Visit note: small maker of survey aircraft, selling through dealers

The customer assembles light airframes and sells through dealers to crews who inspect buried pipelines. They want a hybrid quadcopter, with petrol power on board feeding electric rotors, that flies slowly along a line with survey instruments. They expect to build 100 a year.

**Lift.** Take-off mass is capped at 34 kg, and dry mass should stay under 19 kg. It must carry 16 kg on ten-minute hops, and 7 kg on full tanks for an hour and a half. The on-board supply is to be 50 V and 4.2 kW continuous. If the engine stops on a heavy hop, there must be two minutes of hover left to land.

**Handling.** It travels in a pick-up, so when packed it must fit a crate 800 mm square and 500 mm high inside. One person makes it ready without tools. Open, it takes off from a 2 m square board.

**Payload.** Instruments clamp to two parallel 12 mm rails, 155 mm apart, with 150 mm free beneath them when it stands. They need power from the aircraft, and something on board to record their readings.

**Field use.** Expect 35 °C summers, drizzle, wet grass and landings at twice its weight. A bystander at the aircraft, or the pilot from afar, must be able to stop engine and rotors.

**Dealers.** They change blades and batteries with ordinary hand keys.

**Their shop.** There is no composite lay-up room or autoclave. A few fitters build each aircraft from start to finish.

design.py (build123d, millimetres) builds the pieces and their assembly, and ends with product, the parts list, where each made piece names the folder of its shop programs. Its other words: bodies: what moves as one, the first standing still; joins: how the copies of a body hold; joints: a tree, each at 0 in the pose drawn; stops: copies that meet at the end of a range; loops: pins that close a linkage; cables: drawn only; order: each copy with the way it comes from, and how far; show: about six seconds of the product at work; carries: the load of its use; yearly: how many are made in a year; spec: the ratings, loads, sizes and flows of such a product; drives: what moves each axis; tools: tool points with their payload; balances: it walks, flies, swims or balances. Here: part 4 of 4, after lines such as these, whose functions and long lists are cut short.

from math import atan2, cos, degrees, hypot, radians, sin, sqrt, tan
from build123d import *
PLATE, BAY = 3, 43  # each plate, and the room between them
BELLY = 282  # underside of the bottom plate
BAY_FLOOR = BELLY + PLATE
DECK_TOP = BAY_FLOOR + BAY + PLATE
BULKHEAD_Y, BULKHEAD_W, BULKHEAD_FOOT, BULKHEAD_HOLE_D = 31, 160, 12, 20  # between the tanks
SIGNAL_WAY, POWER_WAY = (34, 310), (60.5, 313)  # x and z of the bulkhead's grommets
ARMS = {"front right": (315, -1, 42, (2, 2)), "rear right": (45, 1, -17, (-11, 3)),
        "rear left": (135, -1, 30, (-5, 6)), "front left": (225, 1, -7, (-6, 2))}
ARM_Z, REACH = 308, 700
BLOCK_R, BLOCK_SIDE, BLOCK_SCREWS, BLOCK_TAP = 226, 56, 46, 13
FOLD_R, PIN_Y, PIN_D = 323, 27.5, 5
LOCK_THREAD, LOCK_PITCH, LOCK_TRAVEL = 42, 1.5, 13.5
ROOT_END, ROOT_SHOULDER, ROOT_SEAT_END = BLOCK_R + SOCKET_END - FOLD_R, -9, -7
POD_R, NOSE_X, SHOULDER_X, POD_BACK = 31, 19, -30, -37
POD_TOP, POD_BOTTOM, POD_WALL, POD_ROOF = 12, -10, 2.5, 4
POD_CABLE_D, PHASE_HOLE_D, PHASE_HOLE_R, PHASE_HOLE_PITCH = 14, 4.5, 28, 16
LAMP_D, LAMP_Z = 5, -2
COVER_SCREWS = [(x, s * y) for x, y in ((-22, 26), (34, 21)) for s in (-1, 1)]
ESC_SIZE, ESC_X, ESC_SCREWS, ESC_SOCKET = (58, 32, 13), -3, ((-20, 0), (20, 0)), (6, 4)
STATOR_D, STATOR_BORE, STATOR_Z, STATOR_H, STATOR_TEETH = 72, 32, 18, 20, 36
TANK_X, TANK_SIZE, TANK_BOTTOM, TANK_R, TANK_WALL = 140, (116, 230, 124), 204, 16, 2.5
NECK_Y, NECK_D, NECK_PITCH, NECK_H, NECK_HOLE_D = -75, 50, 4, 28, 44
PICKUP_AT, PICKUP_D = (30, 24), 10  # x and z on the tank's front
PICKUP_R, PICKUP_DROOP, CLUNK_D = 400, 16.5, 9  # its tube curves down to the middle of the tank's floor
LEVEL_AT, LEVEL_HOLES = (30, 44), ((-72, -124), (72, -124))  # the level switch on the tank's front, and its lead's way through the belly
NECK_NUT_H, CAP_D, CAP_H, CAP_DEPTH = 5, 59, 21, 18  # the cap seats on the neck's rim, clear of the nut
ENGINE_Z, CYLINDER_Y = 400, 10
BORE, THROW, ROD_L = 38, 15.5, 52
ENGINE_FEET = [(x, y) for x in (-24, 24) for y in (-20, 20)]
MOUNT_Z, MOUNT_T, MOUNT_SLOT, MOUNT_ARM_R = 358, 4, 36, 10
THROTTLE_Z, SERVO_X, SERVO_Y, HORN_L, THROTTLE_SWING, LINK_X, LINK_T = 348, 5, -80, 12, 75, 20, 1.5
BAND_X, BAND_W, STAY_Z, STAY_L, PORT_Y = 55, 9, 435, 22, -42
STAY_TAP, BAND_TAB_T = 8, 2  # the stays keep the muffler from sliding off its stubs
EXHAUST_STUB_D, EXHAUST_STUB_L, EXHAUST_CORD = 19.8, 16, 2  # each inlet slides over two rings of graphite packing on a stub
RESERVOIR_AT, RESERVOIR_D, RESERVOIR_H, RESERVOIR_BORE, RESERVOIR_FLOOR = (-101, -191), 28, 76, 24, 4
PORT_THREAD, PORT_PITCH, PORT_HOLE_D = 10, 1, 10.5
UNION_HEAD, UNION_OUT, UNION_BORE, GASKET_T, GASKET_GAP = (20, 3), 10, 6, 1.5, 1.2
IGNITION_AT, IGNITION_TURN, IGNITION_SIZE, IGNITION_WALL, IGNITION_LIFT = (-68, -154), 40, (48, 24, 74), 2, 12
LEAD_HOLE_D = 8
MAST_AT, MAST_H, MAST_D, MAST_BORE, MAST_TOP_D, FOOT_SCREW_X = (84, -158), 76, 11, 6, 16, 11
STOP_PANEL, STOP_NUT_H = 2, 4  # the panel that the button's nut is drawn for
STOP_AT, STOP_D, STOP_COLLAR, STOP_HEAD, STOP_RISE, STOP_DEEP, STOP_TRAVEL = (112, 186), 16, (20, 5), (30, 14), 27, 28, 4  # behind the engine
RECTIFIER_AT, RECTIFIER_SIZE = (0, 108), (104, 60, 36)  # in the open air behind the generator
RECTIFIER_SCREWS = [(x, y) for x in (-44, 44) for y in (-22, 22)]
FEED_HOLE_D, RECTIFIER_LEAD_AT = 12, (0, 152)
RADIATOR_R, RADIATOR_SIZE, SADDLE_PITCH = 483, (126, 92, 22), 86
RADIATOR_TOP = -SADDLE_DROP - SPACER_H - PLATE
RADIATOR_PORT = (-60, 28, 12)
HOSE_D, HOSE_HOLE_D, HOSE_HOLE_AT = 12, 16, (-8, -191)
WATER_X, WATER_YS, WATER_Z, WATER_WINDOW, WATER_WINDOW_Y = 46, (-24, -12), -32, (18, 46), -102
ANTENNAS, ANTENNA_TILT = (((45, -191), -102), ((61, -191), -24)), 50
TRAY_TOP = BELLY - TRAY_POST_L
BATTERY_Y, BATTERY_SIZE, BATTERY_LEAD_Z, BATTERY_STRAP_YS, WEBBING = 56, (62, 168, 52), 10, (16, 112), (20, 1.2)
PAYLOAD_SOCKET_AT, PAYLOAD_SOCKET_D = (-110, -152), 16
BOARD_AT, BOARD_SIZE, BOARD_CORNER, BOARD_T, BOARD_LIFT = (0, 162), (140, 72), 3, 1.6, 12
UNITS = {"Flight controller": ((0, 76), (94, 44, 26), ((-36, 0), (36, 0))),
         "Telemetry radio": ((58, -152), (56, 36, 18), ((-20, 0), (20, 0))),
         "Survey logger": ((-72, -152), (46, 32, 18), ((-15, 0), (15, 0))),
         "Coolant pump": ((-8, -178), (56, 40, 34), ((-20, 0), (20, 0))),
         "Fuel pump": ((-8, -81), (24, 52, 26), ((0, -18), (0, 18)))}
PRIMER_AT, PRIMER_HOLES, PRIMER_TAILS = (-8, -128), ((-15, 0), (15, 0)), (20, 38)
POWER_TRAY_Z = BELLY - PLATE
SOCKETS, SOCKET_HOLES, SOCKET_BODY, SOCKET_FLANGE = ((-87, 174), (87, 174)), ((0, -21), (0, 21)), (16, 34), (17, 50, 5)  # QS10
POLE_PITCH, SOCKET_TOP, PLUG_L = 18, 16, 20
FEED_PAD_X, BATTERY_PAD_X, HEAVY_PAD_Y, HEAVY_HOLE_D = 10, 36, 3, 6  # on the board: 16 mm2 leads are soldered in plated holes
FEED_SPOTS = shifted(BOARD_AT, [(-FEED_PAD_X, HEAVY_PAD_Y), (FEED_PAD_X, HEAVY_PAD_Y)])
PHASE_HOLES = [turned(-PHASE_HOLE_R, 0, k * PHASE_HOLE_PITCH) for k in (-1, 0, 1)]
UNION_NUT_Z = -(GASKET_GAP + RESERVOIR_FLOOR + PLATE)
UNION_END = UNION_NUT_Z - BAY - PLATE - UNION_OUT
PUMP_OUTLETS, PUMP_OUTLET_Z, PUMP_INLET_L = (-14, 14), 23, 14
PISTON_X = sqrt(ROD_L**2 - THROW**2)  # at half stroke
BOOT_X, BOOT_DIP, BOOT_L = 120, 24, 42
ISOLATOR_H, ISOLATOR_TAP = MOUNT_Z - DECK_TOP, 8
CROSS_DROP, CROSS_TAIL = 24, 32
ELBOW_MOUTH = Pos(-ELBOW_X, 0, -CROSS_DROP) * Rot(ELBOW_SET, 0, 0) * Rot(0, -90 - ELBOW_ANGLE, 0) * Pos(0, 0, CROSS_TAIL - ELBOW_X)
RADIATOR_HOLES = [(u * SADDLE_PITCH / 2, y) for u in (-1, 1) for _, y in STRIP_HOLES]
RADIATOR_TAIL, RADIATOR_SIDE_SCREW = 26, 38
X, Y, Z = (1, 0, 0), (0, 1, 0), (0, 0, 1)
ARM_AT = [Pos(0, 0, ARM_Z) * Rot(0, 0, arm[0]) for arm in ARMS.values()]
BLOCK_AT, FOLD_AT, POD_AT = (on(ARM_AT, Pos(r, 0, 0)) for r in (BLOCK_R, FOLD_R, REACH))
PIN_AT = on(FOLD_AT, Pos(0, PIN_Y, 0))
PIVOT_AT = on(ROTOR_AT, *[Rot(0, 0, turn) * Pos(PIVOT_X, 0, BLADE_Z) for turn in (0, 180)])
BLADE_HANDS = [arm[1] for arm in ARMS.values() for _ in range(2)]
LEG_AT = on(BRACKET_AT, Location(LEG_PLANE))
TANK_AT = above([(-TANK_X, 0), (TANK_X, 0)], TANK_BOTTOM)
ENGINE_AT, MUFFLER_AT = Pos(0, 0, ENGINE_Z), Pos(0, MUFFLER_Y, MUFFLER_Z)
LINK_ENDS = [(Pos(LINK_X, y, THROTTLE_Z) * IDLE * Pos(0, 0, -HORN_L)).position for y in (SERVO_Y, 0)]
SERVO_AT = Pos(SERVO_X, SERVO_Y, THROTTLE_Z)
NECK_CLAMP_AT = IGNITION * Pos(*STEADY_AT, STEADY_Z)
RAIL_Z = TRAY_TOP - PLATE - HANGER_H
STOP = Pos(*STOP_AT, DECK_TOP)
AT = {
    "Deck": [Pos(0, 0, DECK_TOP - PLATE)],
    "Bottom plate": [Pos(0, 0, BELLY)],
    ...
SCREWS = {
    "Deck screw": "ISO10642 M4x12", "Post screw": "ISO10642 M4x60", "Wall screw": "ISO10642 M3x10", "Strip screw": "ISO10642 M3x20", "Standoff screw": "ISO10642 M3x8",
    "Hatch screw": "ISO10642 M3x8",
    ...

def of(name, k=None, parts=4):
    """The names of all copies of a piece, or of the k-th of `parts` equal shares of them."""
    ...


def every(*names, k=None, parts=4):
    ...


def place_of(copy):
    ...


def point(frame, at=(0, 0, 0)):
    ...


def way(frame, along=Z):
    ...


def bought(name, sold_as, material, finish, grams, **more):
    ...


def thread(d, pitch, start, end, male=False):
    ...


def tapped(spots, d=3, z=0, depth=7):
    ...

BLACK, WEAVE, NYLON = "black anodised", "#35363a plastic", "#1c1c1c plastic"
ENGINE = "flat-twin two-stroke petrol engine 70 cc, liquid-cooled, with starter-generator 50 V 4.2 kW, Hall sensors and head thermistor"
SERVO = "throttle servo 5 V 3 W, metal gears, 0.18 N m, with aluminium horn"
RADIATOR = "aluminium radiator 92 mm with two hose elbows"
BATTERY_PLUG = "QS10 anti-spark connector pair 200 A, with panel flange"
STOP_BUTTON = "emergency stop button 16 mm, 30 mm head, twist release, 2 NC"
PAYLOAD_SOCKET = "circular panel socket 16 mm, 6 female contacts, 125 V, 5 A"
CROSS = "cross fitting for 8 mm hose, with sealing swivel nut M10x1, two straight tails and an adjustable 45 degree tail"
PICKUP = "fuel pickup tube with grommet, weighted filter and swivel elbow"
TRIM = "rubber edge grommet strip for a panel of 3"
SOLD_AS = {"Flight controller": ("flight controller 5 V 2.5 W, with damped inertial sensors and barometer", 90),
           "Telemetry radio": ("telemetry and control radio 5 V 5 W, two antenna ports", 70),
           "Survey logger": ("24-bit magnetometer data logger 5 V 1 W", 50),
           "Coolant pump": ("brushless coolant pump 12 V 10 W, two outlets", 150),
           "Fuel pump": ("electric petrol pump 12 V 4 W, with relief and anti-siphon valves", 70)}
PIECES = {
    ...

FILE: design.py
    **{name: piece for part, d in (("Feed grommet", FEED_HOLE_D), ("Ignition grommet", LEAD_HOLE_D), ("Lead grommet", LEAD_HOLE_D), ("Pod grommet", POD_CABLE_D), ("Bulkhead grommet", BULKHEAD_HOLE_D))
       for name, piece in bought(part, f"rubber grommet for a hole of {d}", "rubber NBR", "black rubber", 0.5).items()},
    **bought("Window trim", TRIM, "rubber NBR", "black rubber", 1), **bought("Deck trim", TRIM, "rubber NBR", "black rubber", 4),
    **bought("Hatch nut", "broaching nut M3 for laminate, knurled shank for a hole of 4.2", "stainless steel", "stainless steel", 0.3, threads=tapped([(0, 0)], z=-1.5, depth=3)),
    **bought("Battery socket", BATTERY_PLUG, "PA6", "black plastic", 28, threads=tapped(SOCKET_HOLES, depth=-SOCKET_FLANGE[2])),
    **bought("Battery plug", BATTERY_PLUG, "PA6", "black plastic", 24),
    **bought("Stop button", STOP_BUTTON, "PA6", "black plastic", 5, threads=[thread(STOP_D, 1, (0, 0, -0.5), (0, 0, -9.5), male=True)]),
    **bought("Stop head", STOP_BUTTON, "PA6", "red plastic", 6), **bought("Stop contacts", STOP_BUTTON, "PA6", "grey plastic", 5),
    **bought("Stop nut", STOP_BUTTON, "PA6", "grey plastic", 1.5, threads=[thread(STOP_D, 1, (0, 0, -5.9), (0, 0, -STOP_PANEL))]),
    **bought("Payload socket", PAYLOAD_SOCKET, "zinc alloy", "nickel", 11, threads=[thread(PAYLOAD_SOCKET_D, 1, (0, 0, 0), (0, 0, -11.5), male=True)]),
    **bought("Payload socket nut", PAYLOAD_SOCKET, "brass", "nickel", 1.4, threads=[thread(PAYLOAD_SOCKET_D, 1, (0, 0, 0), (0, 0, 2))]),
    **bought("Navigation lamp", "LED lamp 5 mm, 5 V 0.3 W", "PC", "white plastic", 0.5),
    **{name: piece for part, (sold_as, grams) in SOLD_AS.items() for name, piece in bought(part, sold_as, "PA6-GF30", "black plastic", grams, threads=tapped(UNITS[part][2])).items()},
    **bought("Fuel primer", "petrol primer and filter with foot and two inlets", "PA6-GF30", "black plastic", 25, threads=tapped(PRIMER_HOLES)),
    **bought("Generator controller", "sealed generator controller with rectifier, starter and 54 V over-voltage cut-off, 50 V 100 A", "aluminium", BLACK, 420, threads=tapped(RECTIFIER_SCREWS)),
    **bought("Battery", "lithium polymer battery 22.2 V 10 Ah 25C, with balancing protection board, 200 A slow fuse and thermistor", "lithium polymer", "#23262b plastic", 1200),
    **bought("Battery strap", "hook-and-loop webbing strap 20 mm", "fabric", "black fabric", 10, flexible=True),
    **bought("Crankcase", ENGINE, "aluminium", "aluminium", 370, threads=tapped(ENGINE_FEET, 5, MOUNT_Z + MOUNT_T - ENGINE_Z, 10)),
    **{name: piece for part, s in (("Left cylinder", -1), ("Right cylinder", 1)) for name, piece in bought(
        part, ENGINE, "aluminium", "aluminium", 150, threads=[thread(4, 0.7, (s * BAND_X, PORT_Y, STAY_Z - ENGINE_Z), (s * BAND_X, PORT_Y + STAY_TAP, STAY_Z - ENGINE_Z))]).items()},
    **bought("Cylinder head", ENGINE, "aluminium", "aluminium", 90), **bought("Spark plug", ENGINE, "steel and ceramic", "chrome", 35),
    **bought("Plug boot", ENGINE, "silicone", "#3a3a40 rubber", 4), **bought("Bleed cap", ENGINE, "rubber EPDM", "black rubber", 1),
    **bought("Main bearing", ENGINE, "bearing steel", "steel", 30), **bought("Crank seal", ENGINE, "rubber FKM", "black rubber", 4),
    **bought("Crankshaft", ENGINE, "hardened steel", "steel", 310), **bought("Connecting rod", ENGINE, "hardened steel", "steel", 40),
    **bought("Piston", ENGINE, "aluminium", "aluminium", 42), **bought("Generator stator", ENGINE, "silicon steel", "#55702c paint", 340),
    **bought("Generator winding", ENGINE, "copper", "copper", 320), **bought("Generator rotor", ENGINE, "steel", "#c2bd78 paint", 495),
    **bought("Generator magnets", ENGINE, "neodymium", "nickel", 100), **bought("Throttle body", ENGINE, "aluminium", "aluminium", 110),
    **bought("Throttle", ENGINE, "brass", "brass", 8, threads=[thread(2, 0.4, (LINK_X, 0, -HORN_L), (15.1, 0, -HORN_L))]),
    **bought("Throttle servo", SERVO, "PA6-GF30", "black plastic", 12.7),
    **bought("Servo horn", SERVO, "aluminium", "red anodised", 1.2, threads=[thread(2, 0.4, (LINK_X - SERVO_X, 0, -HORN_L), (11, 0, -HORN_L))]),
    **bought("Engine isolator", "waisted rubber buffer mount 18 x 27 M4, two tapped holes in steel plates", "rubber CR", "black rubber", 12,
             threads=tapped([(0, 0)], 4, 0, ISOLATOR_TAP) + tapped([(0, 0)], 4, ISOLATOR_H, -ISOLATOR_TAP)),
    **bought("Exhaust seal", "braided graphite packing cord, %g square, 450 C in air" % EXHAUST_CORD, "braided graphite cord", "dark grey plastic", 0.3),
    **bought("Muffler band", "exhaust band clip 54 x 9 with tab", "stainless steel", "#b9a07e paint", 9),
    **bought("Muffler stay", "spacer sleeve 10 x 4.4 x 22, steel", "steel", "black paint", 9),
    **bought("Ignition unit", "twin capacitor-discharge ignition unit 12 V 8 W, potted", "ABS", "black plastic", 130),
    **bought("Filler cap", "vented fuel cap, 50 mm thread", "HDPE", "#ff6a14 plastic", 18, threads=[thread(NECK_D, NECK_PITCH, (0, 0, 0), (0, 0, 17))]),
    **bought("Tank neck", "spin-weld filler neck, 50 mm thread", "HDPE", "white plastic", 18, threads=[thread(NECK_D, NECK_PITCH, (0, 0, 2), (0, 0, NECK_H), male=True)]),
    **bought("Neck nut", "tank neck ring nut, 50 mm thread", "HDPE", "white plastic", 3, threads=[thread(NECK_D, NECK_PITCH, (0, 0, 0), (0, 0, NECK_NUT_H))]),
    **bought("Fuel pickup", PICKUP, "rubber NBR", "black rubber", 6), **bought("Pickup elbow", PICKUP, "brass", "brass", 2),
    **bought("Level switch", "optical level switch for petrol, 5 V 0.1 W, with grommet", "rubber NBR", "black rubber", 3),
    **bought("Tank pad", "self-adhesive closed-cell foam tape 16 x 3", "foam", "black rubber", 0.6),
    **bought("Reservoir union", "long tank union M10x1 x 64, hexagon socket, brass", "brass", "brass", 34,
             threads=[thread(PORT_THREAD, PORT_PITCH, (0, 0, UNION_NUT_Z + PLATE), (0, 0, UNION_END), male=True)]),
    **bought("Reservoir gasket", "flat gasket 10 x 20 x 1.5, EPDM", "rubber EPDM", "black rubber", 0.4),
    **bought("Coolant", "glycol coolant", "glycol and water", "#22e02a plastic", 15, prop=True),
    **bought("Filler neck", "radiator filler neck with pressure cap, 1.1 bar", "aluminium", BLACK, 30),
    **bought("Pressure cap", "radiator filler neck with pressure cap, 1.1 bar", "steel", "zinc steel", 45),
    **bought("Reservoir clip", "worm-drive hose clip 20 to 32 x 9", "stainless steel", "stainless steel", 12),
    **bought("Coolant cross", CROSS, "aluminium", BLACK, 9),
    **bought("Cross tails", CROSS, "aluminium", "aluminium", 30, threads=[thread(PORT_THREAD, PORT_PITCH, (0, 0, -1), (0, 0, -UNION_OUT))]),
    **bought("Reservoir nut", "panel nut M10x1", "brass", "nickel", 3, threads=[thread(PORT_THREAD, PORT_PITCH, (0, 0, 0), (0, 0, 4))]),
    **bought("Radiator", RADIATOR, "aluminium", "black paint", 190, threads=tapped(RADIATOR_HOLES, depth=-7)),
    **bought("Radiator tail", RADIATOR, "aluminium", "#b7d3de paint", 6), **bought("Radiator side screw", RADIATOR, "brass", "brass", 0.3),
    **bought("Satellite antenna", "satellite receiver with antenna and compass, 5 V 0.5 W", "ASA", "#3c4048 plastic", 40),
    **bought("Whip antenna", "hinged whip antenna with SMA bulkhead jack", "TPE", "black plastic", 18, threads=[thread(6.35, 0.706, (0, 0, 1), (0, 0, 9), male=True)]),
    **bought("Antenna nut", "SMA panel nut 1/4-36", "brass", "gold", 0.4, threads=[thread(6.35, 0.706, (0, 0, 0), (0, 0, 2))]),
}

# ---------------------------------------------------------------- what moves

NAMES = list(ARMS)
COOLED = {0: 0, 3: 1}  # the arms that carry a radiator, and which
POD = ("Arm tube", "Pod housing", "Pod cap", "Pod screw", "Pod cover", "Cover screw", "Speed controller", "Navigation lamp", "Pod grommet",
       "Motor base", "Motor washer", "Motor screw", "Motor stator", "Bearing outer ring", "Bearing spacer")
ROTOR = ("Motor bell", "Magnet ring", "Motor shaft", "Shaft shim", "Shaft circlip", "Bearing inner ring", "Inner spacer", "Hub", "Hub screw", "Hub plate", "Blade bush",
         "Blade washer", "Blade O-ring", "Blade bolt")
COLLAR = ("Tube collar", "Collar screw")
COOLER = ("Radiator", "Radiator tail", "Radiator side screw", "Radiator strip", "Radiator spacer", "Radiator saddle", "Saddle cap", "Saddle screw", "Strip screw", "Radiator screw")
BLADES = [f"{'Anticlockwise' if hand > 0 else 'Clockwise'} blade-{BLADE_HANDS[:i + 1].count(hand)}" for i, hand in enumerate(BLADE_HANDS)]
BLADE_LEAD, BLADE_LAG = 112.3, 111.4  # a blade's swing forward and back, until it lies against the hub
FOLDED = 134.8  # each pod comes to rest on the boss of the next arm's fold

bodies, joints, stops, loops, drives = {"frame": []}, [], [], [], []


def joint(name, kind, on_body, copies_moved, frame, along=Z, at=(0, 0, 0), **more):
    """A joint, and the body of the same name that it moves."""
    bodies[name] = copies_moved
    joints.append({"name": name, "type": kind, "on": on_body, "moves": name, "at": point(frame, at), "axis": way(frame, along), **more})


def stop(name, at, *between):
    stops.append({"joint": name, "at": at, "between": list(between)})


def stowed(k):
    """The rotor across its arm, and both blades laid inboard along it."""
    bearing, _, hub, swings = ARMS[NAMES[k]]
    return {f"{NAMES[k]} rotor": (bearing + 90 - hub + 180) % 360 - 180, f"{NAMES[k]} blade 1": 90 - swings[0], f"{NAMES[k]} blade 2": -90 - swings[1]}


for k, (name, (_, hand, _, swings)) in enumerate(ARMS.items()):
    n, arm, rotor, sleeve = k + 1, f"{name} arm", f"{name} rotor", f"{name} sleeve"
    carried = every("Fold arm", *POD, k=k) + every(*COLLAR, k=2 * k + 1, parts=8) + of("Rivet", 2 * k + 1, 8)
    carried += every(*COOLER, k=COOLED[k], parts=2) if k in COOLED else []
    joint(arm, "hinge", "frame", carried, PIN_AT[k], range=[0, FOLDED], after={f"{sleeve}.slide": LOCK_TRAVEL, **stowed(k)},
          holds_by=[f"Fold bush-{n}", f"Fold arm-{n}"])  # folded, it stays by the pin's friction; open, the sleeve locks it
    stop(arm, 0, f"Fold arm-{n}", f"Fold root-{n}")
    stop(arm, FOLDED, f"Pod housing-{n}", f"Fold root-{n % len(ARMS) + 1}")
    joint(sleeve, "turn-slide", arm, every("Lock sleeve", "Lock O-ring", k=k), FOLD_AT[k], X, range=[0, LOCK_TRAVEL],  # its first 12 mm follow the root's thread
          holds_by=[f"Lock O-ring-{n}", f"Fold arm-{n}"])
    stop(f"{sleeve}.slide", 0, f"Lock sleeve-{n}", f"Fold arm-{n}")
    stop(f"{sleeve}.slide", LOCK_TRAVEL, f"Lock sleeve-{n}", f"Tube collar-{2 * n}")
    joint(rotor, "hinge", arm, every(*ROTOR, k=k), POD_AT[k])
    drives.append({"joint": rotor, "by": [f"Motor stator-{n}", f"Magnet ring-{n}"], "rated": 3.5, "peak": 6.5, "speed": 28800})
    for i, swing in enumerate(swings):
        low, high = (-BLADE_LAG, BLADE_LEAD) if hand > 0 else (-BLADE_LEAD, BLADE_LAG)
        pivot, copy, ends = f"{name} blade {i + 1}", BLADES[2 * k + i], [round(low - swing, 1), round(high - swing, 1)]
        joint(pivot, "hinge", rotor, [copy], PIVOT_AT[2 * k + i], range=ends, holds_by=[f"Blade washer-{4 * k + 2 * i + 2}", copy])
        for end in ends:
            stop(pivot, end, copy, f"Hub-{n}")

joint("crank", "hinge", "frame", every("Crankshaft", "Generator rotor", "Generator magnets"), ENGINE_AT, Y)
# The drive is the starter; once the engine fires, the pistons turn the crank and the same machine generates
drives.append({"joint": "crank", "by": ["Generator stator-1", "Generator magnets-1"], "rated": 5.7, "peak": 8, "speed": 42000})
for n, (name, s) in enumerate((("left", -1), ("right", 1)), 1):
    joint(f"{name} rod", "hinge", "crank", [f"Connecting rod-{n}"], ENGINE_AT, Y, (0, s * CYLINDER_Y, s * THROW))
    joint(f"{name} piston", "slide", "frame", [f"Piston-{n}"], AT["Piston"][n - 1], X, range=[ROD_L - THROW - PISTON_X, ROD_L + THROW - PISTON_X])
    loops.append({"between": [f"{name} rod", f"{name} piston"], "at": point(AT["Piston"][n - 1]), "axis": list(Y)})
joint("servo", "hinge", "frame", ["Servo horn-1", "Link pin-1"], SERVO_AT, X, range=[0, THROTTLE_SWING])
drives.append({"joint": "servo", "by": ["Throttle servo-1", "Servo horn-1"], "rated": 0.12, "peak": 0.18, "speed": 500})
joint("link", "hinge", "servo", ["Throttle link-1"], Pos(LINK_ENDS[0]), X)
joint("throttle", "hinge", "frame", ["Throttle-1", "Link pin-2"], AT["Throttle body"][0], X)
loops.append({"between": ["link", "throttle"], "at": point(Pos(LINK_ENDS[1])), "axis": list(X)})
joint("stop button", "slide", "frame", ["Stop head-1"], STOP, (0, 0, -1), (0, 0, STOP_RISE), range=[0, STOP_TRAVEL], holds_by=["Stop head-1", "Stop button-1"])

# ---------------------------------------------------------------- what holds


def paired(first, second, how):
    """Joins each copy of the first piece to the copy of the second that it belongs to."""
    firsts, seconds = of(first), of(second)
    return [[copy, seconds[i * len(seconds) // len(firsts)], how] for i, copy in enumerate(firsts)]


# Every screw that goes into metal without a lock nut is set with medium thread locker; the sleeves' threads and bores are greased.
joins = [join for how, pairs in {
    "clamp": [("Root block", "Stub tube"), ("Fold root", "Stub tube"), ("Fold arm", "Arm tube"), ("Pod cap", "Arm tube"), ("Pod housing", "Arm tube"),
              ("Rail hanger", "Payload rail"), ("Muffler band", "Muffler shell"), ("Reservoir clip", "Reservoir")],
    "press": [("Bearing inner ring", "Motor shaft"), ("Motor shaft", "Motor bell"), ("Fuel pickup", "Fuel tank"), ("Level switch", "Fuel tank"),
              ("Hatch nut", "Bottom plate"), ("Block dowel", "Root block"),
              ("Wall insert", "Side wall"), ("Servo insert", "Servo bracket")],  # the inserts are melted in
    "glue": [("Filler neck", "Reservoir"), ("Motor stator", "Motor base"), ("Magnet ring", "Motor bell"), ("Navigation lamp", "Pod housing"),
             ("Satellite antenna", "Antenna mast"), ("Ignition unit", "Ignition housing"), ("Bearing outer ring", "Motor base"), ("Bulkhead", "Bottom plate"),
             ("Leg sleeve", "Skid"), ("Leg sleeve", "Leg bracket")],
    "weld": [("Tank neck", "Fuel tank"), ("Muffler end", "Muffler shell"), ("Muffler outlet", "Muffler shell"), ("Muffler inlet", "Muffler shell"), ("Muffler baffle", "Muffler shell")],
}.items() for pair in pairs for join in paired(*pair, how)]
PADS = of("Tank pad")
PADDED = {**{strap_copy: PADS[3 * i:3 * i + 3] for i, strap_copy in enumerate(of("Cross strap"))}, "Long strap-1": PADS[-4:-2], "Long strap-2": PADS[-2:]}
joins += [[pad, strap_copy, "glue"] for strap_copy, pads in PADDED.items() for pad in pads]
joins += [[collar, f"{('Fold root', 'Fold arm')[i % 2]}-{i // 2 + 1}", "clamp"] for i, collar in enumerate(of("Tube collar"))]
joins += [[half, f"Arm tube-{k + 1}", "clamp"] for k, r in COOLED.items() for half in every("Radiator saddle", "Saddle cap", k=r, parts=2)]
joins += [[strap_copy, held, "tie"] for strap_copy in of("Battery strap") for held in of("Battery")]  # closed by hook and loop

# ---------------------------------------------------------------- order of assembly

UP, DOWN = (0, 0, 1), (0, 0, -1)


def put(what, source=None, travel=70):
    step = {"put": [what] if isinstance(what, str) else what}
    return {**step, "from": list(source), "travel": travel} if source else step


def group(name, steps, source=None, travel=70):
    """Built aside, then put in as one."""
    return [{"group": name, "steps": steps}, put("@" + name, source, travel)]


def driven(fasteners, travel=None):
    """Screws, nuts and rivets go in along their own axes, those that share a way in one step."""
    ways = {}
    for copy in fasteners:
        ways.setdefault(tuple(way(place_of(copy))), []).append(copy)
    name = fasteners[0].rpartition("-")[0]
    travel = travel or (int(SCREWS[name].split("x")[-1]) + 5 if name in SCREWS else 12)
    return [put(batch, source, travel) for source, batch in ways.items()]


def wound(what):
    return {"put": what, "in_place": "wound"}


def motor_steps(k):
    def one(name, i=0):
        return of(name, k)[i]

    rotor = [put(one("Motor bell")), put(one("Magnet ring"), DOWN, 30), put(one("Motor shaft"), UP, 50)]
    return [put(one("Motor base")), put([one("Bearing outer ring", 1), one("Bearing inner ring", 1)], DOWN, 35), put(one("Bearing spacer"), DOWN, 30),
            put(one("Inner spacer"), DOWN, 30), put([one("Bearing outer ring"), one("Bearing inner ring")], DOWN, 15), put(one("Motor stator"), UP, 35),
            *group(f"{NAMES[k]} bell", rotor, UP, 45), put(one("Shaft shim"), DOWN, 10), put(one("Shaft circlip"), DOWN, 10)]


def pod_steps(k):
    n, screws = k + 1, of("Cover screw", k)
    cover = [put(f"Pod cover-{n}"), put(f"Speed controller-{n}", UP, 20), *driven(screws[len(COVER_SCREWS):])]
    return [put(f"Pod housing-{n}"), put(f"Pod grommet-{n}", way(POD_AT[k], (-1, 0, 0)), 10), *group(f"{NAMES[k]} motor", motor_steps(k), UP, 20),
            put(of("Motor washer", k), DOWN, 10), *driven(of("Motor screw", k)), put(f"Navigation lamp-{n}", way(POD_AT[k], X), 15),
            *group(f"{NAMES[k]} cover", cover, DOWN, 25), *driven(screws[:len(COVER_SCREWS)])]


def cooler_steps(r):
    def share(name):
        return of(name, r, 2)

    hangers = [step for i in (2 * r, 2 * r + 1) for step in group(f"radiator hanger {i + 1}", [
        put(of("Radiator strip", i)), put(of("Radiator spacer", i), UP, 20), put(of("Radiator saddle", i), UP, 20), *driven(of("Strip screw", i))], UP, 20)]
    return [put(share("Radiator") + share("Radiator tail") + share("Radiator side screw")), *hangers, *driven(share("Radiator screw"))]


def arm_steps(k):
    n, out = k + 1, way(ARM_AT[k], X)
    inward = [-v for v in out]
    steps = [put(f"Stub tube-{n}", out, 100), *driven(of("Socket screw", k)),
             *group(f"{NAMES[k]} fold root", [put(f"Fold root-{n}"), *driven(of("Boss screw", k)), put(f"Tube collar-{2 * n - 1}", inward, 30)], out, 45),
             put(f"Fold arm-{n}", out, 30), *driven(of("Fold pin", k), 40),
             *[put(copy, DOWN, 25) for copy in every("Fold bush", "Fold disc", "Fold washer", k=k)], *driven(of("Fold nut", k)),
             *group(f"{NAMES[k]} lock", [put(f"Lock sleeve-{n}"), put(f"Lock O-ring-{n}", out, 10)], out, 75),
             put(f"Tube collar-{2 * n}", out, 30), put(f"Arm tube-{n}", out, 60),
             *driven(of("Collar screw", k)),
             *group(f"{NAMES[k]} pod", pod_steps(k), DOWN, 70), put(f"Pod cap-{n}", UP, 30), *driven(of("Pod screw", k)), *driven(of("Rivet", k))]
    if k in COOLED:
        r = COOLED[k]
        steps += [*group(f"{NAMES[k]} radiator", cooler_steps(r), DOWN, 30), put(of("Saddle cap", r, 2), UP, 30), *driven(of("Saddle screw", r, 2))]
    return steps


def skid_steps(i):
    def share(name):
        return of(name, i, 2)

    up_the_leg = [-v for v in way(LEG_AT[2 * i])]
    return [*group(f"skid {i + 1}", [put(share("Skid")), put(share("Leg sleeve"), up_the_leg, 80)], way(LEG_AT[2 * i]), 30), *driven(share("Leg bolt")), *driven(share("Leg nut"))]


def tank_steps(i):
    pickup = AT["Fuel pickup"][i]
    swung_in = {"at": point(pickup, (-PICKUP_R, 0, 0)), "axis": way(pickup, (0, -1, 0)), "angle": PICKUP_DROOP + 1.5}
    return [put(of("Fuel tank", i, 2)), put(of("Tank neck", i, 2), UP, 10), *driven(of("Level switch", i, 2)),
            {**put(every("Fuel pickup", "Pickup elbow", k=i, parts=2), way(pickup), 10), "turn": swung_in}]


ENGINE_COPIES = every(*[name for name, piece in PIECES.items() if piece.get("bought") == ENGINE])
muffler_steps = [put("Muffler shell-1"), put("Muffler baffle-1", X, 150), *driven(of("Muffler end")), *driven(every("Muffler outlet", "Muffler inlet")),
                 put("Muffler band-1", (-1, 0, 0), 35), put("Muffler band-2", X, 35)]
servo_steps = [put("Servo bracket-1"), *driven(of("Servo insert")), put(["Throttle servo-1", "Servo horn-1"], X, 30), *driven(of("Servo screw"))]
mount_steps = [put("Engine mount-1"), put(of("Engine isolator"), DOWN, 20), *driven(of("Isolator screw")), *group("servo", servo_steps, DOWN, 20), *driven(of("Servo bracket screw"))]
engine_steps = [put(ENGINE_COPIES), *group("engine mount", mount_steps, (0, -1, 0), 80), *driven(of("Engine screw")), put("Throttle link-1", X, 10), *driven(of("Link pin")),
                put(of("Muffler stay"), (0, -1, 0), 20), wound(of("Exhaust seal")), *group("muffler", muffler_steps, (0, -1, 0), 30), *driven(of("Stay screw"))]
deck_steps = [put("Deck-1"), put(every("Deck trim", "Ignition grommet", "Feed grommet") + ["Lead grommet-1"], UP, 10),
              put("Generator controller-1", UP, 10), *driven(of("Controller screw")),
              put(every("Stop button", "Stop head"), UP, 15), put("Stop nut-1", DOWN, 12), put("Stop contacts-1", DOWN, 10),
              put("Reservoir-1", UP, 10), put("Reservoir gasket-1", UP, 80), put("Reservoir union-1", UP, 150),
              *driven(of("Reservoir nut"), 65), put("Reservoir clip-1", UP, 20), put(of("Standoff", 1, 2), UP, 10), *driven(of("Ignition screw", 0, 2)),
              put(every("Antenna mast", "Mast clip"), UP, 10), *driven(of("Foot screw")), *driven(of("Foot nut")), put("Satellite antenna-1", UP, 10)]
power_steps = [put("Power tray-1"), put(of("Standoff", 0, 2), UP, 10), *driven(of("Standoff screw")),
               put(every("Battery socket", "Battery plug"), DOWN, 20), *driven(of("Power screw")), put("Power board-1", UP, 10), *driven(of("Board screw"))]

order = [
    put("Bottom plate-1"), put(every("Hatch nut", "Window trim") + of("Lead grommet")[1:], UP, 10), put("Payload socket-1", UP, 15), *driven(of("Payload socket nut")),
    *[step for k in range(len(ARMS)) for step in group(f"{NAMES[k]} block", [put(of("Root block", k)), put(of("Block dowel", k), DOWN, 10)], UP)],
    put(of("Leg bracket"), DOWN), *driven(of("Bracket screw")), *skid_steps(0), *skid_steps(1),
    put(every(*UNITS), UP), put("Fuel primer-1", DOWN), *driven(of("Unit screw")),
    put(of("Whip antenna"), DOWN), *driven(of("Antenna nut")),
    *[step for i, wall in enumerate(of("Side wall")) for step in group(f"wall {i + 1}", [put(wall), *driven(of("Wall insert", i))], way(place_of(wall), X), 40)],
    put(of("Post"), UP), *group("bulkhead", [put("Bulkhead-1"), *driven(of("Bulkhead grommet"))], UP),
    *group("deck", deck_steps, UP), *driven(of("Deck screw")), *driven(of("Wall screw")), put(every("Coolant cross", "Cross tails"), DOWN),
    *group("ignition", [put("Ignition housing-1"), put("Ignition unit-1", DOWN, 80)], UP, 20), *driven(of("Ignition screw", 1, 2)),
    *[step for i in (0, 1) for step in group(f"tank {i + 1}", tank_steps(i), DOWN, 150)],
    *[step for strap_copy, pads in PADDED.items() for step in group(strap_copy.lower(), [put(strap_copy), *driven(pads)], DOWN, 80)],
    put(of("Tray post"), DOWN), *driven(of("Post screw")), *driven(of("Post nut")), *driven(of("Floor screw")),
    *driven(of("Neck nut"), 30), *driven(of("Filler cap"), 30),
    *group("engine", engine_steps, UP, 80), *driven(of("Isolator bolt")),
    *[step for k in range(len(ARMS)) for step in arm_steps(k)],
    *group("power", power_steps, DOWN, 60), *driven(of("Hatch screw")),
    *group("batteries", [put("Battery tray-1"), put("Battery-1", UP, 10), put("Battery-2", UP, 10), wound(of("Battery strap"))], DOWN),
    *driven(of("Tray screw")),
    *[step for i in (0, 1) for step in group(f"rail {i + 1}", [put(of("Payload rail", i, 2)), put(f"Rail hanger-{2 * i + 1}", (0, -1, 0), 45), put(f"Rail hanger-{2 * i + 2}", Y, 45)], DOWN, 20)],
    *driven(of("Hanger screw")),
    put("Coolant-1", UP, 90), put(every("Filler neck", "Pressure cap"), UP, 20),
    put("Neck clamp-1", way(NECK_CLAMP_AT, (-1, 0, 0)), 20), *driven(of("Neck clamp screw")), *driven(of("Neck clamp nut"), 7),
    # each bell is balanced with its magnet ring; blades are paired to 0.1 g, and each propeller is balanced by sanding the heavier tip
    put(of("Hub"), UP, 10), *driven(of("Hub screw")), put(of("Blade bush"), UP, 10), put(of("Blade washer")[0::2], UP, 10), put(BLADES, UP, 15),
    put(of("Blade washer")[1::2], UP, 10),
    *[step for k in range(len(ARMS)) for step in group(f"{NAMES[k]} hub plate", [put(of("Hub plate", k)), put(of("Blade O-ring", k), DOWN, 10)], UP, 10)], *driven(of("Blade bolt")),
]

# ---------------------------------------------------------------- cables and hoses


def run(d, finish, *spots, radius=None):
    """A cable through corners, each a point on the frame or (body, point); it takes each corner in an arc."""
    owners = [spot[0] if isinstance(spot[0], str) else "frame" for spot in spots]
    points = [Vector(spot[1] if isinstance(spot[0], str) else spot) for spot in spots]
    legs = [(b - a).normalized() for a, b in zip(points, points[1:])]
    through = [(owners[0], points[0], legs[0])]
    for owner, corner, before, after in zip(owners[1:], points[1:], legs, legs[1:]):
        half, r = radians(before.get_angle(after)) / 2, radius or 3.3 * d
        if half < 0.01:
            through.append((owner, corner, after))
            continue
        middle = corner + (after - before).normalized() * r * (1 / cos(half) - 1)
        through += [(owner, corner - before * r * tan(half), before), (owner, middle, (before + after).normalized()), (owner, corner + after * r * tan(half), after)]
    through.append((owners[-1], points[-1], legs[-1]))
    return {"d": d, "finish": finish, "through": [[owner, [round(v, 2) for v in at], [round(v, 4) for v in along]] for owner, at, along in through]}


def along_arm(k, r, y=0, z=0):
    at = point(ARM_AT[k], (r, y, z))
    return (f"{NAMES[k]} arm", at) if r > FOLD_R else at


def to_pod(k, z):
    """Through the root block, the fold and the tube to the speed controller; the waves hold 70 mm of slack, of which folding draws out 50."""
    start, waves, length, sway = FOLD_R + 29, 7, 30, 22
    slack = [along_arm(k, start + (i + 0.5) * length, (-1) ** i * sway, z) for i in range(waves)]
    return [along_arm(k, BLOCK_R - 34, 0, z), along_arm(k, FOLD_R + ROOT_END, 0, z), along_arm(k, start, 0, z), *slack,
            along_arm(k, start + waves * length, 0, z), along_arm(k, REACH + ESC_X - ESC_SIZE[0] / 2 - 1, 0, z)]


JACKET, RED, COOLANT, FUEL, BRAID = "black rubber", "red rubber", "#8fe0a0 plastic", "#d8b01c plastic", "stainless steel"
POWER_D, PHASE_D, HEAVY_D = 4.2, 6.5, 8  # single leads of 6, 10 and 16 mm2, with thin insulation for 150 C
SIGNAL_D, FUEL_D, WATER_D = 2.5, 4, 10
ARM_BEND_R, HEAVY_BEND_R = 13, 24.4
POWER_ZS, SIGNAL_Z = (-3.7, 0.6), 4.1  # one above the other in the arms
BOARD_TOP = BELLY + BOARD_LIFT + BOARD_T
PLUG_Z = BOARD_TOP + 4.5
BOARD_EDGE_X, BOARD_FRONT = BOARD_SIZE[0] / 2, BOARD_AT[1] - BOARD_SIZE[1] / 2
FRONT_PLUG_X, REAR_PLUG_Y, XT60_PITCH = 57, BOARD_AT[1] - 8, 7.2
AUX_Y, AUX_PLUGS = BOARD_AT[1] - 30, {"payload": -31, "flight controller": -16, "stop": 0, "12 V": 17}
ENTRY = (BLOCK_R - 34) / sqrt(2)
SOCKET_Z = BAY_FLOOR + UNITS["Flight controller"][1][2] - 6
PILOT_FRONT, PILOT_BACK = (UNITS["Flight controller"][0][1] + s * (UNITS["Flight controller"][1][1] / 2 + 1) for s in (-1, 1))
LOW_LANE, LANE_Z, HIGH_LANE = 297, 319, 324  # heights at which thin leads run forward through the bay
CROSS_X, CROSS_Y, CROSS_Z = *RESERVOIR_AT, BELLY - CROSS_DROP
ELBOW_AT = AT["Cross tails"][0] * ELBOW_MOUTH
HOSE_LEAD = 18  # from each end of the front left return hose to its first corner
PUMP_X, PUMP_Y = UNITS["Coolant pump"][0]
TAIL_R, TAIL_Z = RADIATOR_R + RADIATOR_PORT[0] - RADIATOR_TAIL + 2, RADIATOR_TOP + RADIATOR_PORT[2]
IGNITION_BASE = DECK_TOP + IGNITION_LIFT + 14.6


def to_ignition(side):
    """Up through the deck's grommet."""
    x, y = IGNITION_AT[0], IGNITION_AT[1] + side
    return [(x + 18, y, 317), (x, y, 317), (x, y, IGNITION_BASE)]


def from_pilot(x, lane):
    """From the flight controller's front, through the bulkhead into a lane."""
    z = SOCKET_Z - 0.5 if lane == LOW_LANE else SOCKET_Z + 2.3
    return [(x, PILOT_FRONT, z), (x, BULKHEAD_Y - 7, z), (x, 6, lane)]


def from_board(plug_x, x):
    """From a plug on the board, over the flight controller and through the bulkhead into the high lane."""
    z, stagger = SIGNAL_WAY[1] + 4.5, -(x + SIGNAL_WAY[0]) / 2
    return [(plug_x, AUX_Y, PLUG_Z), (plug_x, AUX_Y, 322), (plug_x, 100 + stagger, 322), (x, 56 + stagger, z), (x, BULKHEAD_Y - 7, z), (x, 6, HIGH_LANE)]


# Rails and what hangs on them:
#   generator, 4.2 kW -> three 10 mm2 leads, 69 A each -> generator controller -> two 16 mm2 leads, soldered in -> 50 V bus, 84 A, on the power board
#     the controller limits the charging current, and shorts the phases if the bus passes 54 V; it reads the rotor's sensors and the head's thermistor
#   two 22.2 V batteries in series, each with a 200 A slow fuse -> 16 mm2 leads and a 200 A plug each -> 50 V bus
#     they give 160 A of the 244 A peak; if the engine stops, at 44.4 V, 120 A in a hover at 34 kg, and 270 A for the seconds of the flare
#   50 V bus -> four speed controllers, 20 A each in a hover and 61 A for seconds, by XT60 plugs and 6 mm2 leads; three 6 mm2 pins to each stator, and 5 V to each lamp
#   50 V bus -> 2 A fuse -> payload socket, whose other four contacts go to the logger
#   5 V, 3 A, fused step-down converter, 2.4 A -> flight controller, and from its current-limited outputs radio, logger, satellite receiver, servo and level switches
#   12 V, 3 A, fused step-down converter, 1.8 A -> coolant pump; through the stop button, ignition unit and fuel pump; the flight controller switches the fuel pump
#   the stop button's first contact cuts ignition and fuel pump; its second cuts the 5 V of the speed controllers' opto inputs, and with it the four drives
#   the flight controller reads the bus's volts from the board and its amperes from the speed controllers; its kill output stops the same things from afar
cables = []
for u, z, finish in zip((-1, 1), POWER_ZS, (JACKET, RED)):
    lane_x, lane_z = POWER_WAY[0], POWER_WAY[1] + 2.2 * u
    for k, s in ((0, 1), (3, -1)):
        x = s * FRONT_PLUG_X + u * XT60_PITCH / 2
        cables += [run(POWER_D, finish, (x, BOARD_FRONT, PLUG_Z), (x, 104, PLUG_Z), (x, 80, lane_z), (s * lane_x, 58, lane_z), (s * lane_x, -ENTRY, lane_z), (s * 95, -ENTRY, lane_z),
                       *to_pod(k, z), radius=ARM_BEND_R)]
    for k, s in ((1, 1), (2, -1)):
        y = REAR_PLUG_Y + s * u * XT60_PITCH / 2
        cables += [run(POWER_D, finish, (s * BOARD_EDGE_X, y, PLUG_Z), (s * 90, y, PLUG_Z), (s * 102, y - 8, ARM_Z + z), (s * 116, ENTRY, ARM_Z + z), *to_pod(k, z), radius=ARM_BEND_R)]
for k, s in ((0, 1), (3, -1)):
    cables += [run(SIGNAL_D, JACKET, *from_pilot(s * 37, LANE_Z), (s * 37, -ENTRY, LANE_Z), (s * 95, -ENTRY, LANE_Z), *to_pod(k, SIGNAL_Z), radius=ARM_BEND_R)]
for k, s in ((1, 1), (2, -1)):
    cables += [run(SIGNAL_D, JACKET, (s * 38, PILOT_BACK, SOCKET_Z), (s * 38, 106, SOCKET_Z), (s * 42, 120, ARM_Z + SIGNAL_Z), (s * 100, 124, ARM_Z + SIGNAL_Z), *to_pod(k, SIGNAL_Z), radius=ARM_BEND_R)]
for k in range(len(ARMS)):
    cables += [run(POWER_D, JACKET, along_arm(k, REACH + x, y, POD_BOTTOM + ESC_SIZE[2] + ESC_SOCKET[1]), along_arm(k, REACH + x, y, STATOR_Z - 2)) for x, y in PHASE_HOLES]
    cables += [run(1.5, RED, along_arm(k, REACH + ESC_X + ESC_SIZE[0] / 2, 0, LAMP_Z), along_arm(k, REACH + NOSE_X + POD_R - 8, 0, LAMP_Z))]
RECTIFIER_FRONT, RECTIFIER_BACK = (RECTIFIER_AT[1] + s * (RECTIFIER_SIZE[1] / 2 + 2) for s in (-1, 1))
PHASE_Z, STUD_Z, LEAD_Z, ARCH_Z = DECK_TOP + 5.5, DECK_TOP + 25, TRAY_TOP + BATTERY_LEAD_Z, 321
POLE_TOP, PLUG_END_Z = POWER_TRAY_Z + SOCKET_TOP, POWER_TRAY_Z - SOCKET_FLANGE[2] - PLUG_L
for s, (x, y), (feed_x, feed_y), finishes in zip((-1, 1), SOCKETS, FEED_SPOTS, ((RED, JACKET), (JACKET, RED))):
    front, rear = y - POLE_PITCH / 2, y + POLE_PITCH / 2
    cables += [run(HEAVY_D, finish, (s * lead, BATTERY_Y + BATTERY_SIZE[1] / 2 + 1, LEAD_Z), (s * lead, pole, TRAY_TOP - 1), (x, pole, TRAY_TOP - 1), (x, pole, PLUG_END_Z), radius=HEAVY_BEND_R)
               for lead, pole, finish in zip((32, 23), (front, rear), finishes)]
    cables += [run(HEAVY_D, finishes[0], (x, front, POLE_TOP), (x, front, ARCH_Z), (s * BATTERY_PAD_X, feed_y, ARCH_Z), (s * BATTERY_PAD_X, feed_y, BOARD_TOP), radius=HEAVY_BEND_R),
               run(HEAVY_D, finishes[0], (feed_x, RECTIFIER_BACK, STUD_Z), (feed_x, feed_y, STUD_Z), (feed_x, feed_y, BOARD_TOP), radius=HEAVY_BEND_R)]
(LEFT_POLE, RIGHT_POLE), (LEFT_SWITCH, RIGHT_SWITCH) = [(x, y + POLE_PITCH / 2) for x, y in SOCKETS], [point(at, (0, 0, 9)) for at in AT["Level switch"]]
cables += [
    run(HEAVY_D, JACKET, (*LEFT_POLE, POLE_TOP), (*LEFT_POLE, ARCH_Z), (*RIGHT_POLE, ARCH_Z), (*RIGHT_POLE, POLE_TOP), radius=HEAVY_BEND_R),  # it puts the batteries in series
    *[run(PHASE_D, JACKET, (x, 33.5, ENGINE_Z - 31), (x, 21, PHASE_Z), (x, RECTIFIER_FRONT, PHASE_Z), radius=3.02 * PHASE_D) for x in (-7.5, 0, 7.5)],
    run(3.5, JACKET, (5, 34, ENGINE_Z + 29), (-12, 32.5, ENGINE_Z + 29), (-29, 32.5, ENGINE_Z + 12), (-26, 32.5, PHASE_Z), (-26, RECTIFIER_FRONT, PHASE_Z), radius=20),  # the generator's sensors
    run(SIGNAL_D, JACKET, (0, PILOT_BACK, SOCKET_Z), (0, 106, SOCKET_Z), (0, 114, 321), (*RECTIFIER_LEAD_AT, 321), (*RECTIFIER_LEAD_AT, DECK_TOP + 12), (0, RECTIFIER_BACK, DECK_TOP + 12)),
    run(SIGNAL_D, RED, *[(AUX_PLUGS["flight controller"], y, z) for y, z in ((AUX_Y, PLUG_Z), (AUX_Y, 318), (114, 318), (106, SOCKET_Z), (PILOT_BACK, SOCKET_Z))]),
    run(SIGNAL_D, RED, (AUX_PLUGS["stop"], AUX_Y, PLUG_Z), (AUX_PLUGS["stop"], AUX_Y, 317), (12, AUX_Y + 5, 317), (100, AUX_Y + 5, 317), (STOP_AT[0] - 4.4, 156, 317),
        (STOP_AT[0] - 4.4, 168, 299), (STOP_AT[0] - 4.4, STOP_AT[1] - 7, 299)),
    run(SIGNAL_D, JACKET, *from_pilot(35.5, LOW_LANE), (35.5, -118, LOW_LANE), (42, -127, LOW_LANE), (42, -133, LOW_LANE)),  # radio
    run(SIGNAL_D, JACKET, *from_pilot(-35.5, LOW_LANE), (-35.5, -120, LOW_LANE), (-58, -128, LOW_LANE), (-58, -135, LOW_LANE)),  # logger
    *[run(SIGNAL_D, JACKET, *from_pilot(s * 38.5, LOW_LANE), (s * 38.5, -110, LOW_LANE), (*hole, LOW_LANE), (*hole, z + 4), (s * 92, y - 10, z + 4), (x, y - 10, z), (x, y, z))
      for s, hole, (x, y, z) in zip((-1, 1), LEVEL_HOLES, (LEFT_SWITCH, RIGHT_SWITCH))],
    run(SIGNAL_D, JACKET, *from_pilot(34, LANE_Z), (34, -148, LANE_Z), (*MAST_AT, LANE_Z), (*MAST_AT, DECK_TOP + MAST_H)),
    run(SIGNAL_D, JACKET, *from_pilot(31, LANE_Z), (31, -35, LANE_Z), (-20, -50, 325), (-20, -70, THROTTLE_Z), (-20, -90, THROTTLE_Z), (SERVO_X - 15.9, -90, THROTTLE_Z)),
    *[run(SIGNAL_D, JACKET, (x, y, BAY_FLOOR + 6), (x, y, 301.5), (x, -171, 297)) for (x, y), _ in ANTENNAS],
    # the payload's supply, and its signals to the logger
    run(SIGNAL_D, RED, *from_board(AUX_PLUGS["payload"], -38.5), (-38.5, -122, HIGH_LANE), (PAYLOAD_SOCKET_AT[0], PAYLOAD_SOCKET_AT[1] + 2, HIGH_LANE),
        (PAYLOAD_SOCKET_AT[0], PAYLOAD_SOCKET_AT[1] + 2, BAY_FLOOR + 7.5)),
    run(SIGNAL_D, JACKET, (-86, -169, LOW_LANE), (-86, -178, LOW_LANE), (PAYLOAD_SOCKET_AT[0], -178, 302), (PAYLOAD_SOCKET_AT[0], PAYLOAD_SOCKET_AT[1] - 2, 302),
        (PAYLOAD_SOCKET_AT[0], PAYLOAD_SOCKET_AT[1] - 2, BAY_FLOOR + 7.5)),
    # 12 V: ignition, coolant pump, fuel pump
    *[run(SIGNAL_D, RED, *from_board(AUX_PLUGS["12 V"] + u, x), *rest) for u, x, rest in (
        (-5, -35.5, [(-35.5, -142, HIGH_LANE), *to_ignition(1.3)]),
        (0, -32.5, [(-32.5, -110, HIGH_LANE), (PUMP_X, -140, 314), (PUMP_X, PUMP_Y + 20, 314)]),
        (5, -29.5, [(-29.5, -60, HIGH_LANE), (PRIMER_AT[0], -81, HIGH_LANE), (PRIMER_AT[0], -81, BAY_FLOOR + 26)]))],
    # ignition: the kill lead, two plug leads and the Hall sensor's
    run(SIGNAL_D, JACKET, *from_pilot(-34, LANE_Z), (-34, -148, LANE_Z), *to_ignition(-1.3)),
    run(4.5, BRAID, (-BOOT_X, -CYLINDER_Y - 35.8, 384), (-BOOT_X, -58, 379), (-103, -100, 349), (-90, -125, 336), (-73, -158, 336), (-73, -158, IGNITION_BASE)),
    run(4.5, BRAID, (BOOT_X, CYLINDER_Y - 35.8, 384), (BOOT_X, -44, 376), (84, -84, 350), (50, -108, 336), (-14, -109, 336), (-57, -145, 336), (-57, -145, IGNITION_BASE)),
    run(SIGNAL_D, JACKET, (12, -49, ENGINE_Z - 12), (12, -56, 370), (38, -78, 352), (30, -104, 340), (-18, -116, 340), (-62, -154, 340), (-62, -154, IGNITION_BASE)),
    # coolant: pump, cylinders, radiators, cross, pump; the bows are the slack that folding draws out
    *[run(WATER_D, COOLANT, (PUMP_X + x, PUMP_Y + 29, BAY_FLOOR + PUMP_OUTLET_Z), (PUMP_X + x, -137, BAY_FLOOR + PUMP_OUTLET_Z), (s * WATER_X, -86, BAY_FLOOR + PUMP_OUTLET_Z),
          (s * WATER_X, WATER_YS[0], BAY_FLOOR + PUMP_OUTLET_Z), (s * WATER_X, WATER_YS[0], ENGINE_Z + WATER_Z)) for s, x in zip((-1, 1), PUMP_OUTLETS)],
    *[run(WATER_D, COOLANT, (s * WATER_X, WATER_YS[1], ENGINE_Z + WATER_Z), (s * WATER_X, WATER_YS[1], 296), (s * WATER_X, -84, 296), (s * WATER_X, -134, 264), (s * bow_x, -134, 264),
          along_arm(k, 310, s * bow_y, -34), along_arm(k, TAIL_R - 30, s * RADIATOR_PORT[1], TAIL_Z), along_arm(k, TAIL_R, s * RADIATOR_PORT[1], TAIL_Z))
      for k, s, bow_x, bow_y in ((0, 1, 200, 34), (3, -1, 240, 60))],
    run(HOSE_D, COOLANT, point(ELBOW_AT), point(ELBOW_AT, (0, 0, HOSE_LEAD)), (-179, -189, 227), (-208, -215, 242),
        along_arm(3, TAIL_R - HOSE_LEAD, RADIATOR_PORT[1], TAIL_Z), along_arm(3, TAIL_R, RADIATOR_PORT[1], TAIL_Z)),
    run(HOSE_D, COOLANT, (CROSS_X + CROSS_TAIL, CROSS_Y, CROSS_Z), (-56, CROSS_Y, CROSS_Z), (-23, -207, 270), (10, -207, 272), (42, -155, 271), (86, -155, 268), (126, -192, 266), (196, -192, 267),
        (228, -228, 277), along_arm(0, TAIL_R - 24, -RADIATOR_PORT[1], TAIL_Z), along_arm(0, TAIL_R, -RADIATOR_PORT[1], TAIL_Z)),
    run(HOSE_D, COOLANT, (CROSS_X, CROSS_Y, CROSS_Z - CROSS_TAIL), (CROSS_X, CROSS_Y, 179), (*HOSE_HOLE_AT, 179), (*HOSE_HOLE_AT, BAY_FLOOR - PUMP_INLET_L), radius=46),
    run(8, "clear", (-89, -181, 424), (-72, -166, 424), (-53, -150, 439), radius=25),  # the pressure cap's overflow
    # petrol: tanks, primer, pump, throttle body
    *[run(FUEL_D, FUEL, (s * (TANK_X - 12) + PICKUP_AT[0], -124, TANK_BOTTOM + PICKUP_AT[1]), (s * (TANK_X - 24) + PICKUP_AT[0], -124, TANK_BOTTOM + PICKUP_AT[1]), (s * 66, -134, BELLY - PRIMER_TAILS[1]),
          (PRIMER_AT[0] + s * 34, PRIMER_AT[1], BELLY - PRIMER_TAILS[1]), (PRIMER_AT[0] + s * PRIMER_TAILS[0], PRIMER_AT[1], BELLY - PRIMER_TAILS[1])) for s in (-1, 1)],
    run(FUEL_D, FUEL, (*PRIMER_AT, BELLY + 4), (*PRIMER_AT, 300), (PRIMER_AT[0], -114, 300)),
    run(FUEL_D, FUEL, (PRIMER_AT[0], -50, 300), (PRIMER_AT[0], -36, 300), (PRIMER_AT[0], -36, THROTTLE_Z + 4), (PRIMER_AT[0], -22, THROTTLE_Z + 4)),
]

# ---------------------------------------------------------------- at work

FOLDS = [f"{name} arm" for name in NAMES]
READY_TO_FOLD = {setting: value for k, name in enumerate(NAMES) for setting, value in
                 {f"{name} sleeve.slide": LOCK_TRAVEL, f"{name} sleeve.turn": 360 * LOCK_TRAVEL / LOCK_PITCH, **stowed(k)}.items()}
show = [
    {"move": READY_TO_FOLD, "seconds": 0.8},
    {"move": dict.fromkeys(FOLDS, 130), "seconds": 1},
    {"move": dict.fromkeys(FOLDS, 0), "seconds": 1},
    {"move": dict.fromkeys(READY_TO_FOLD, 0), "seconds": 0.8},
    {"move": {"servo": THROTTLE_SWING, "crank": 720}, "seconds": 0.6},
    {"move": {"crank": 3600, **{f"{name} rotor": arm[1] * 1800 for name, arm in ARMS.items()}}, "seconds": 2.2, "steady": True},
]

flows = [{"of": "petrol", "bar": 0.05, "in": point(tank, (0, NECK_Y, TANK_SIZE[2])), "out": point(elbow, (10, 0, 9)), "bore": 1.5} for tank, elbow in zip(TANK_AT, AT["Pickup elbow"])]

THRUST = 143  # newtons, of one rotor at full speed
loads = [{"on": "Hub-1", "newtons": THRUST, "way": list(UP)}, {"in": "Reservoir-1", "bar": 1.1}]
PAYLOAD_KG = 16
product = {
    "name": "Hybrid survey quadcopter drone", "yearly": 100, "pieces": PIECES, "bodies": bodies, "joins": joins, "joints": joints, "stops": stops, "loops": loops,
    "drives": drives, "tools": [{"on": "Payload rail-1", "at": [0, 0, RAIL_Z], "payload_kg": PAYLOAD_KG}], "balances": True,
    "cables": cables, "order": order, "show": show, "carries": [{"on": of("Payload rail"), "newtons": round(9.81 * PAYLOAD_KG)}],
    "spec": {"grams": 16800, "volts": 50, "watts": 4200, "flows": flows, "loads": loads},
}
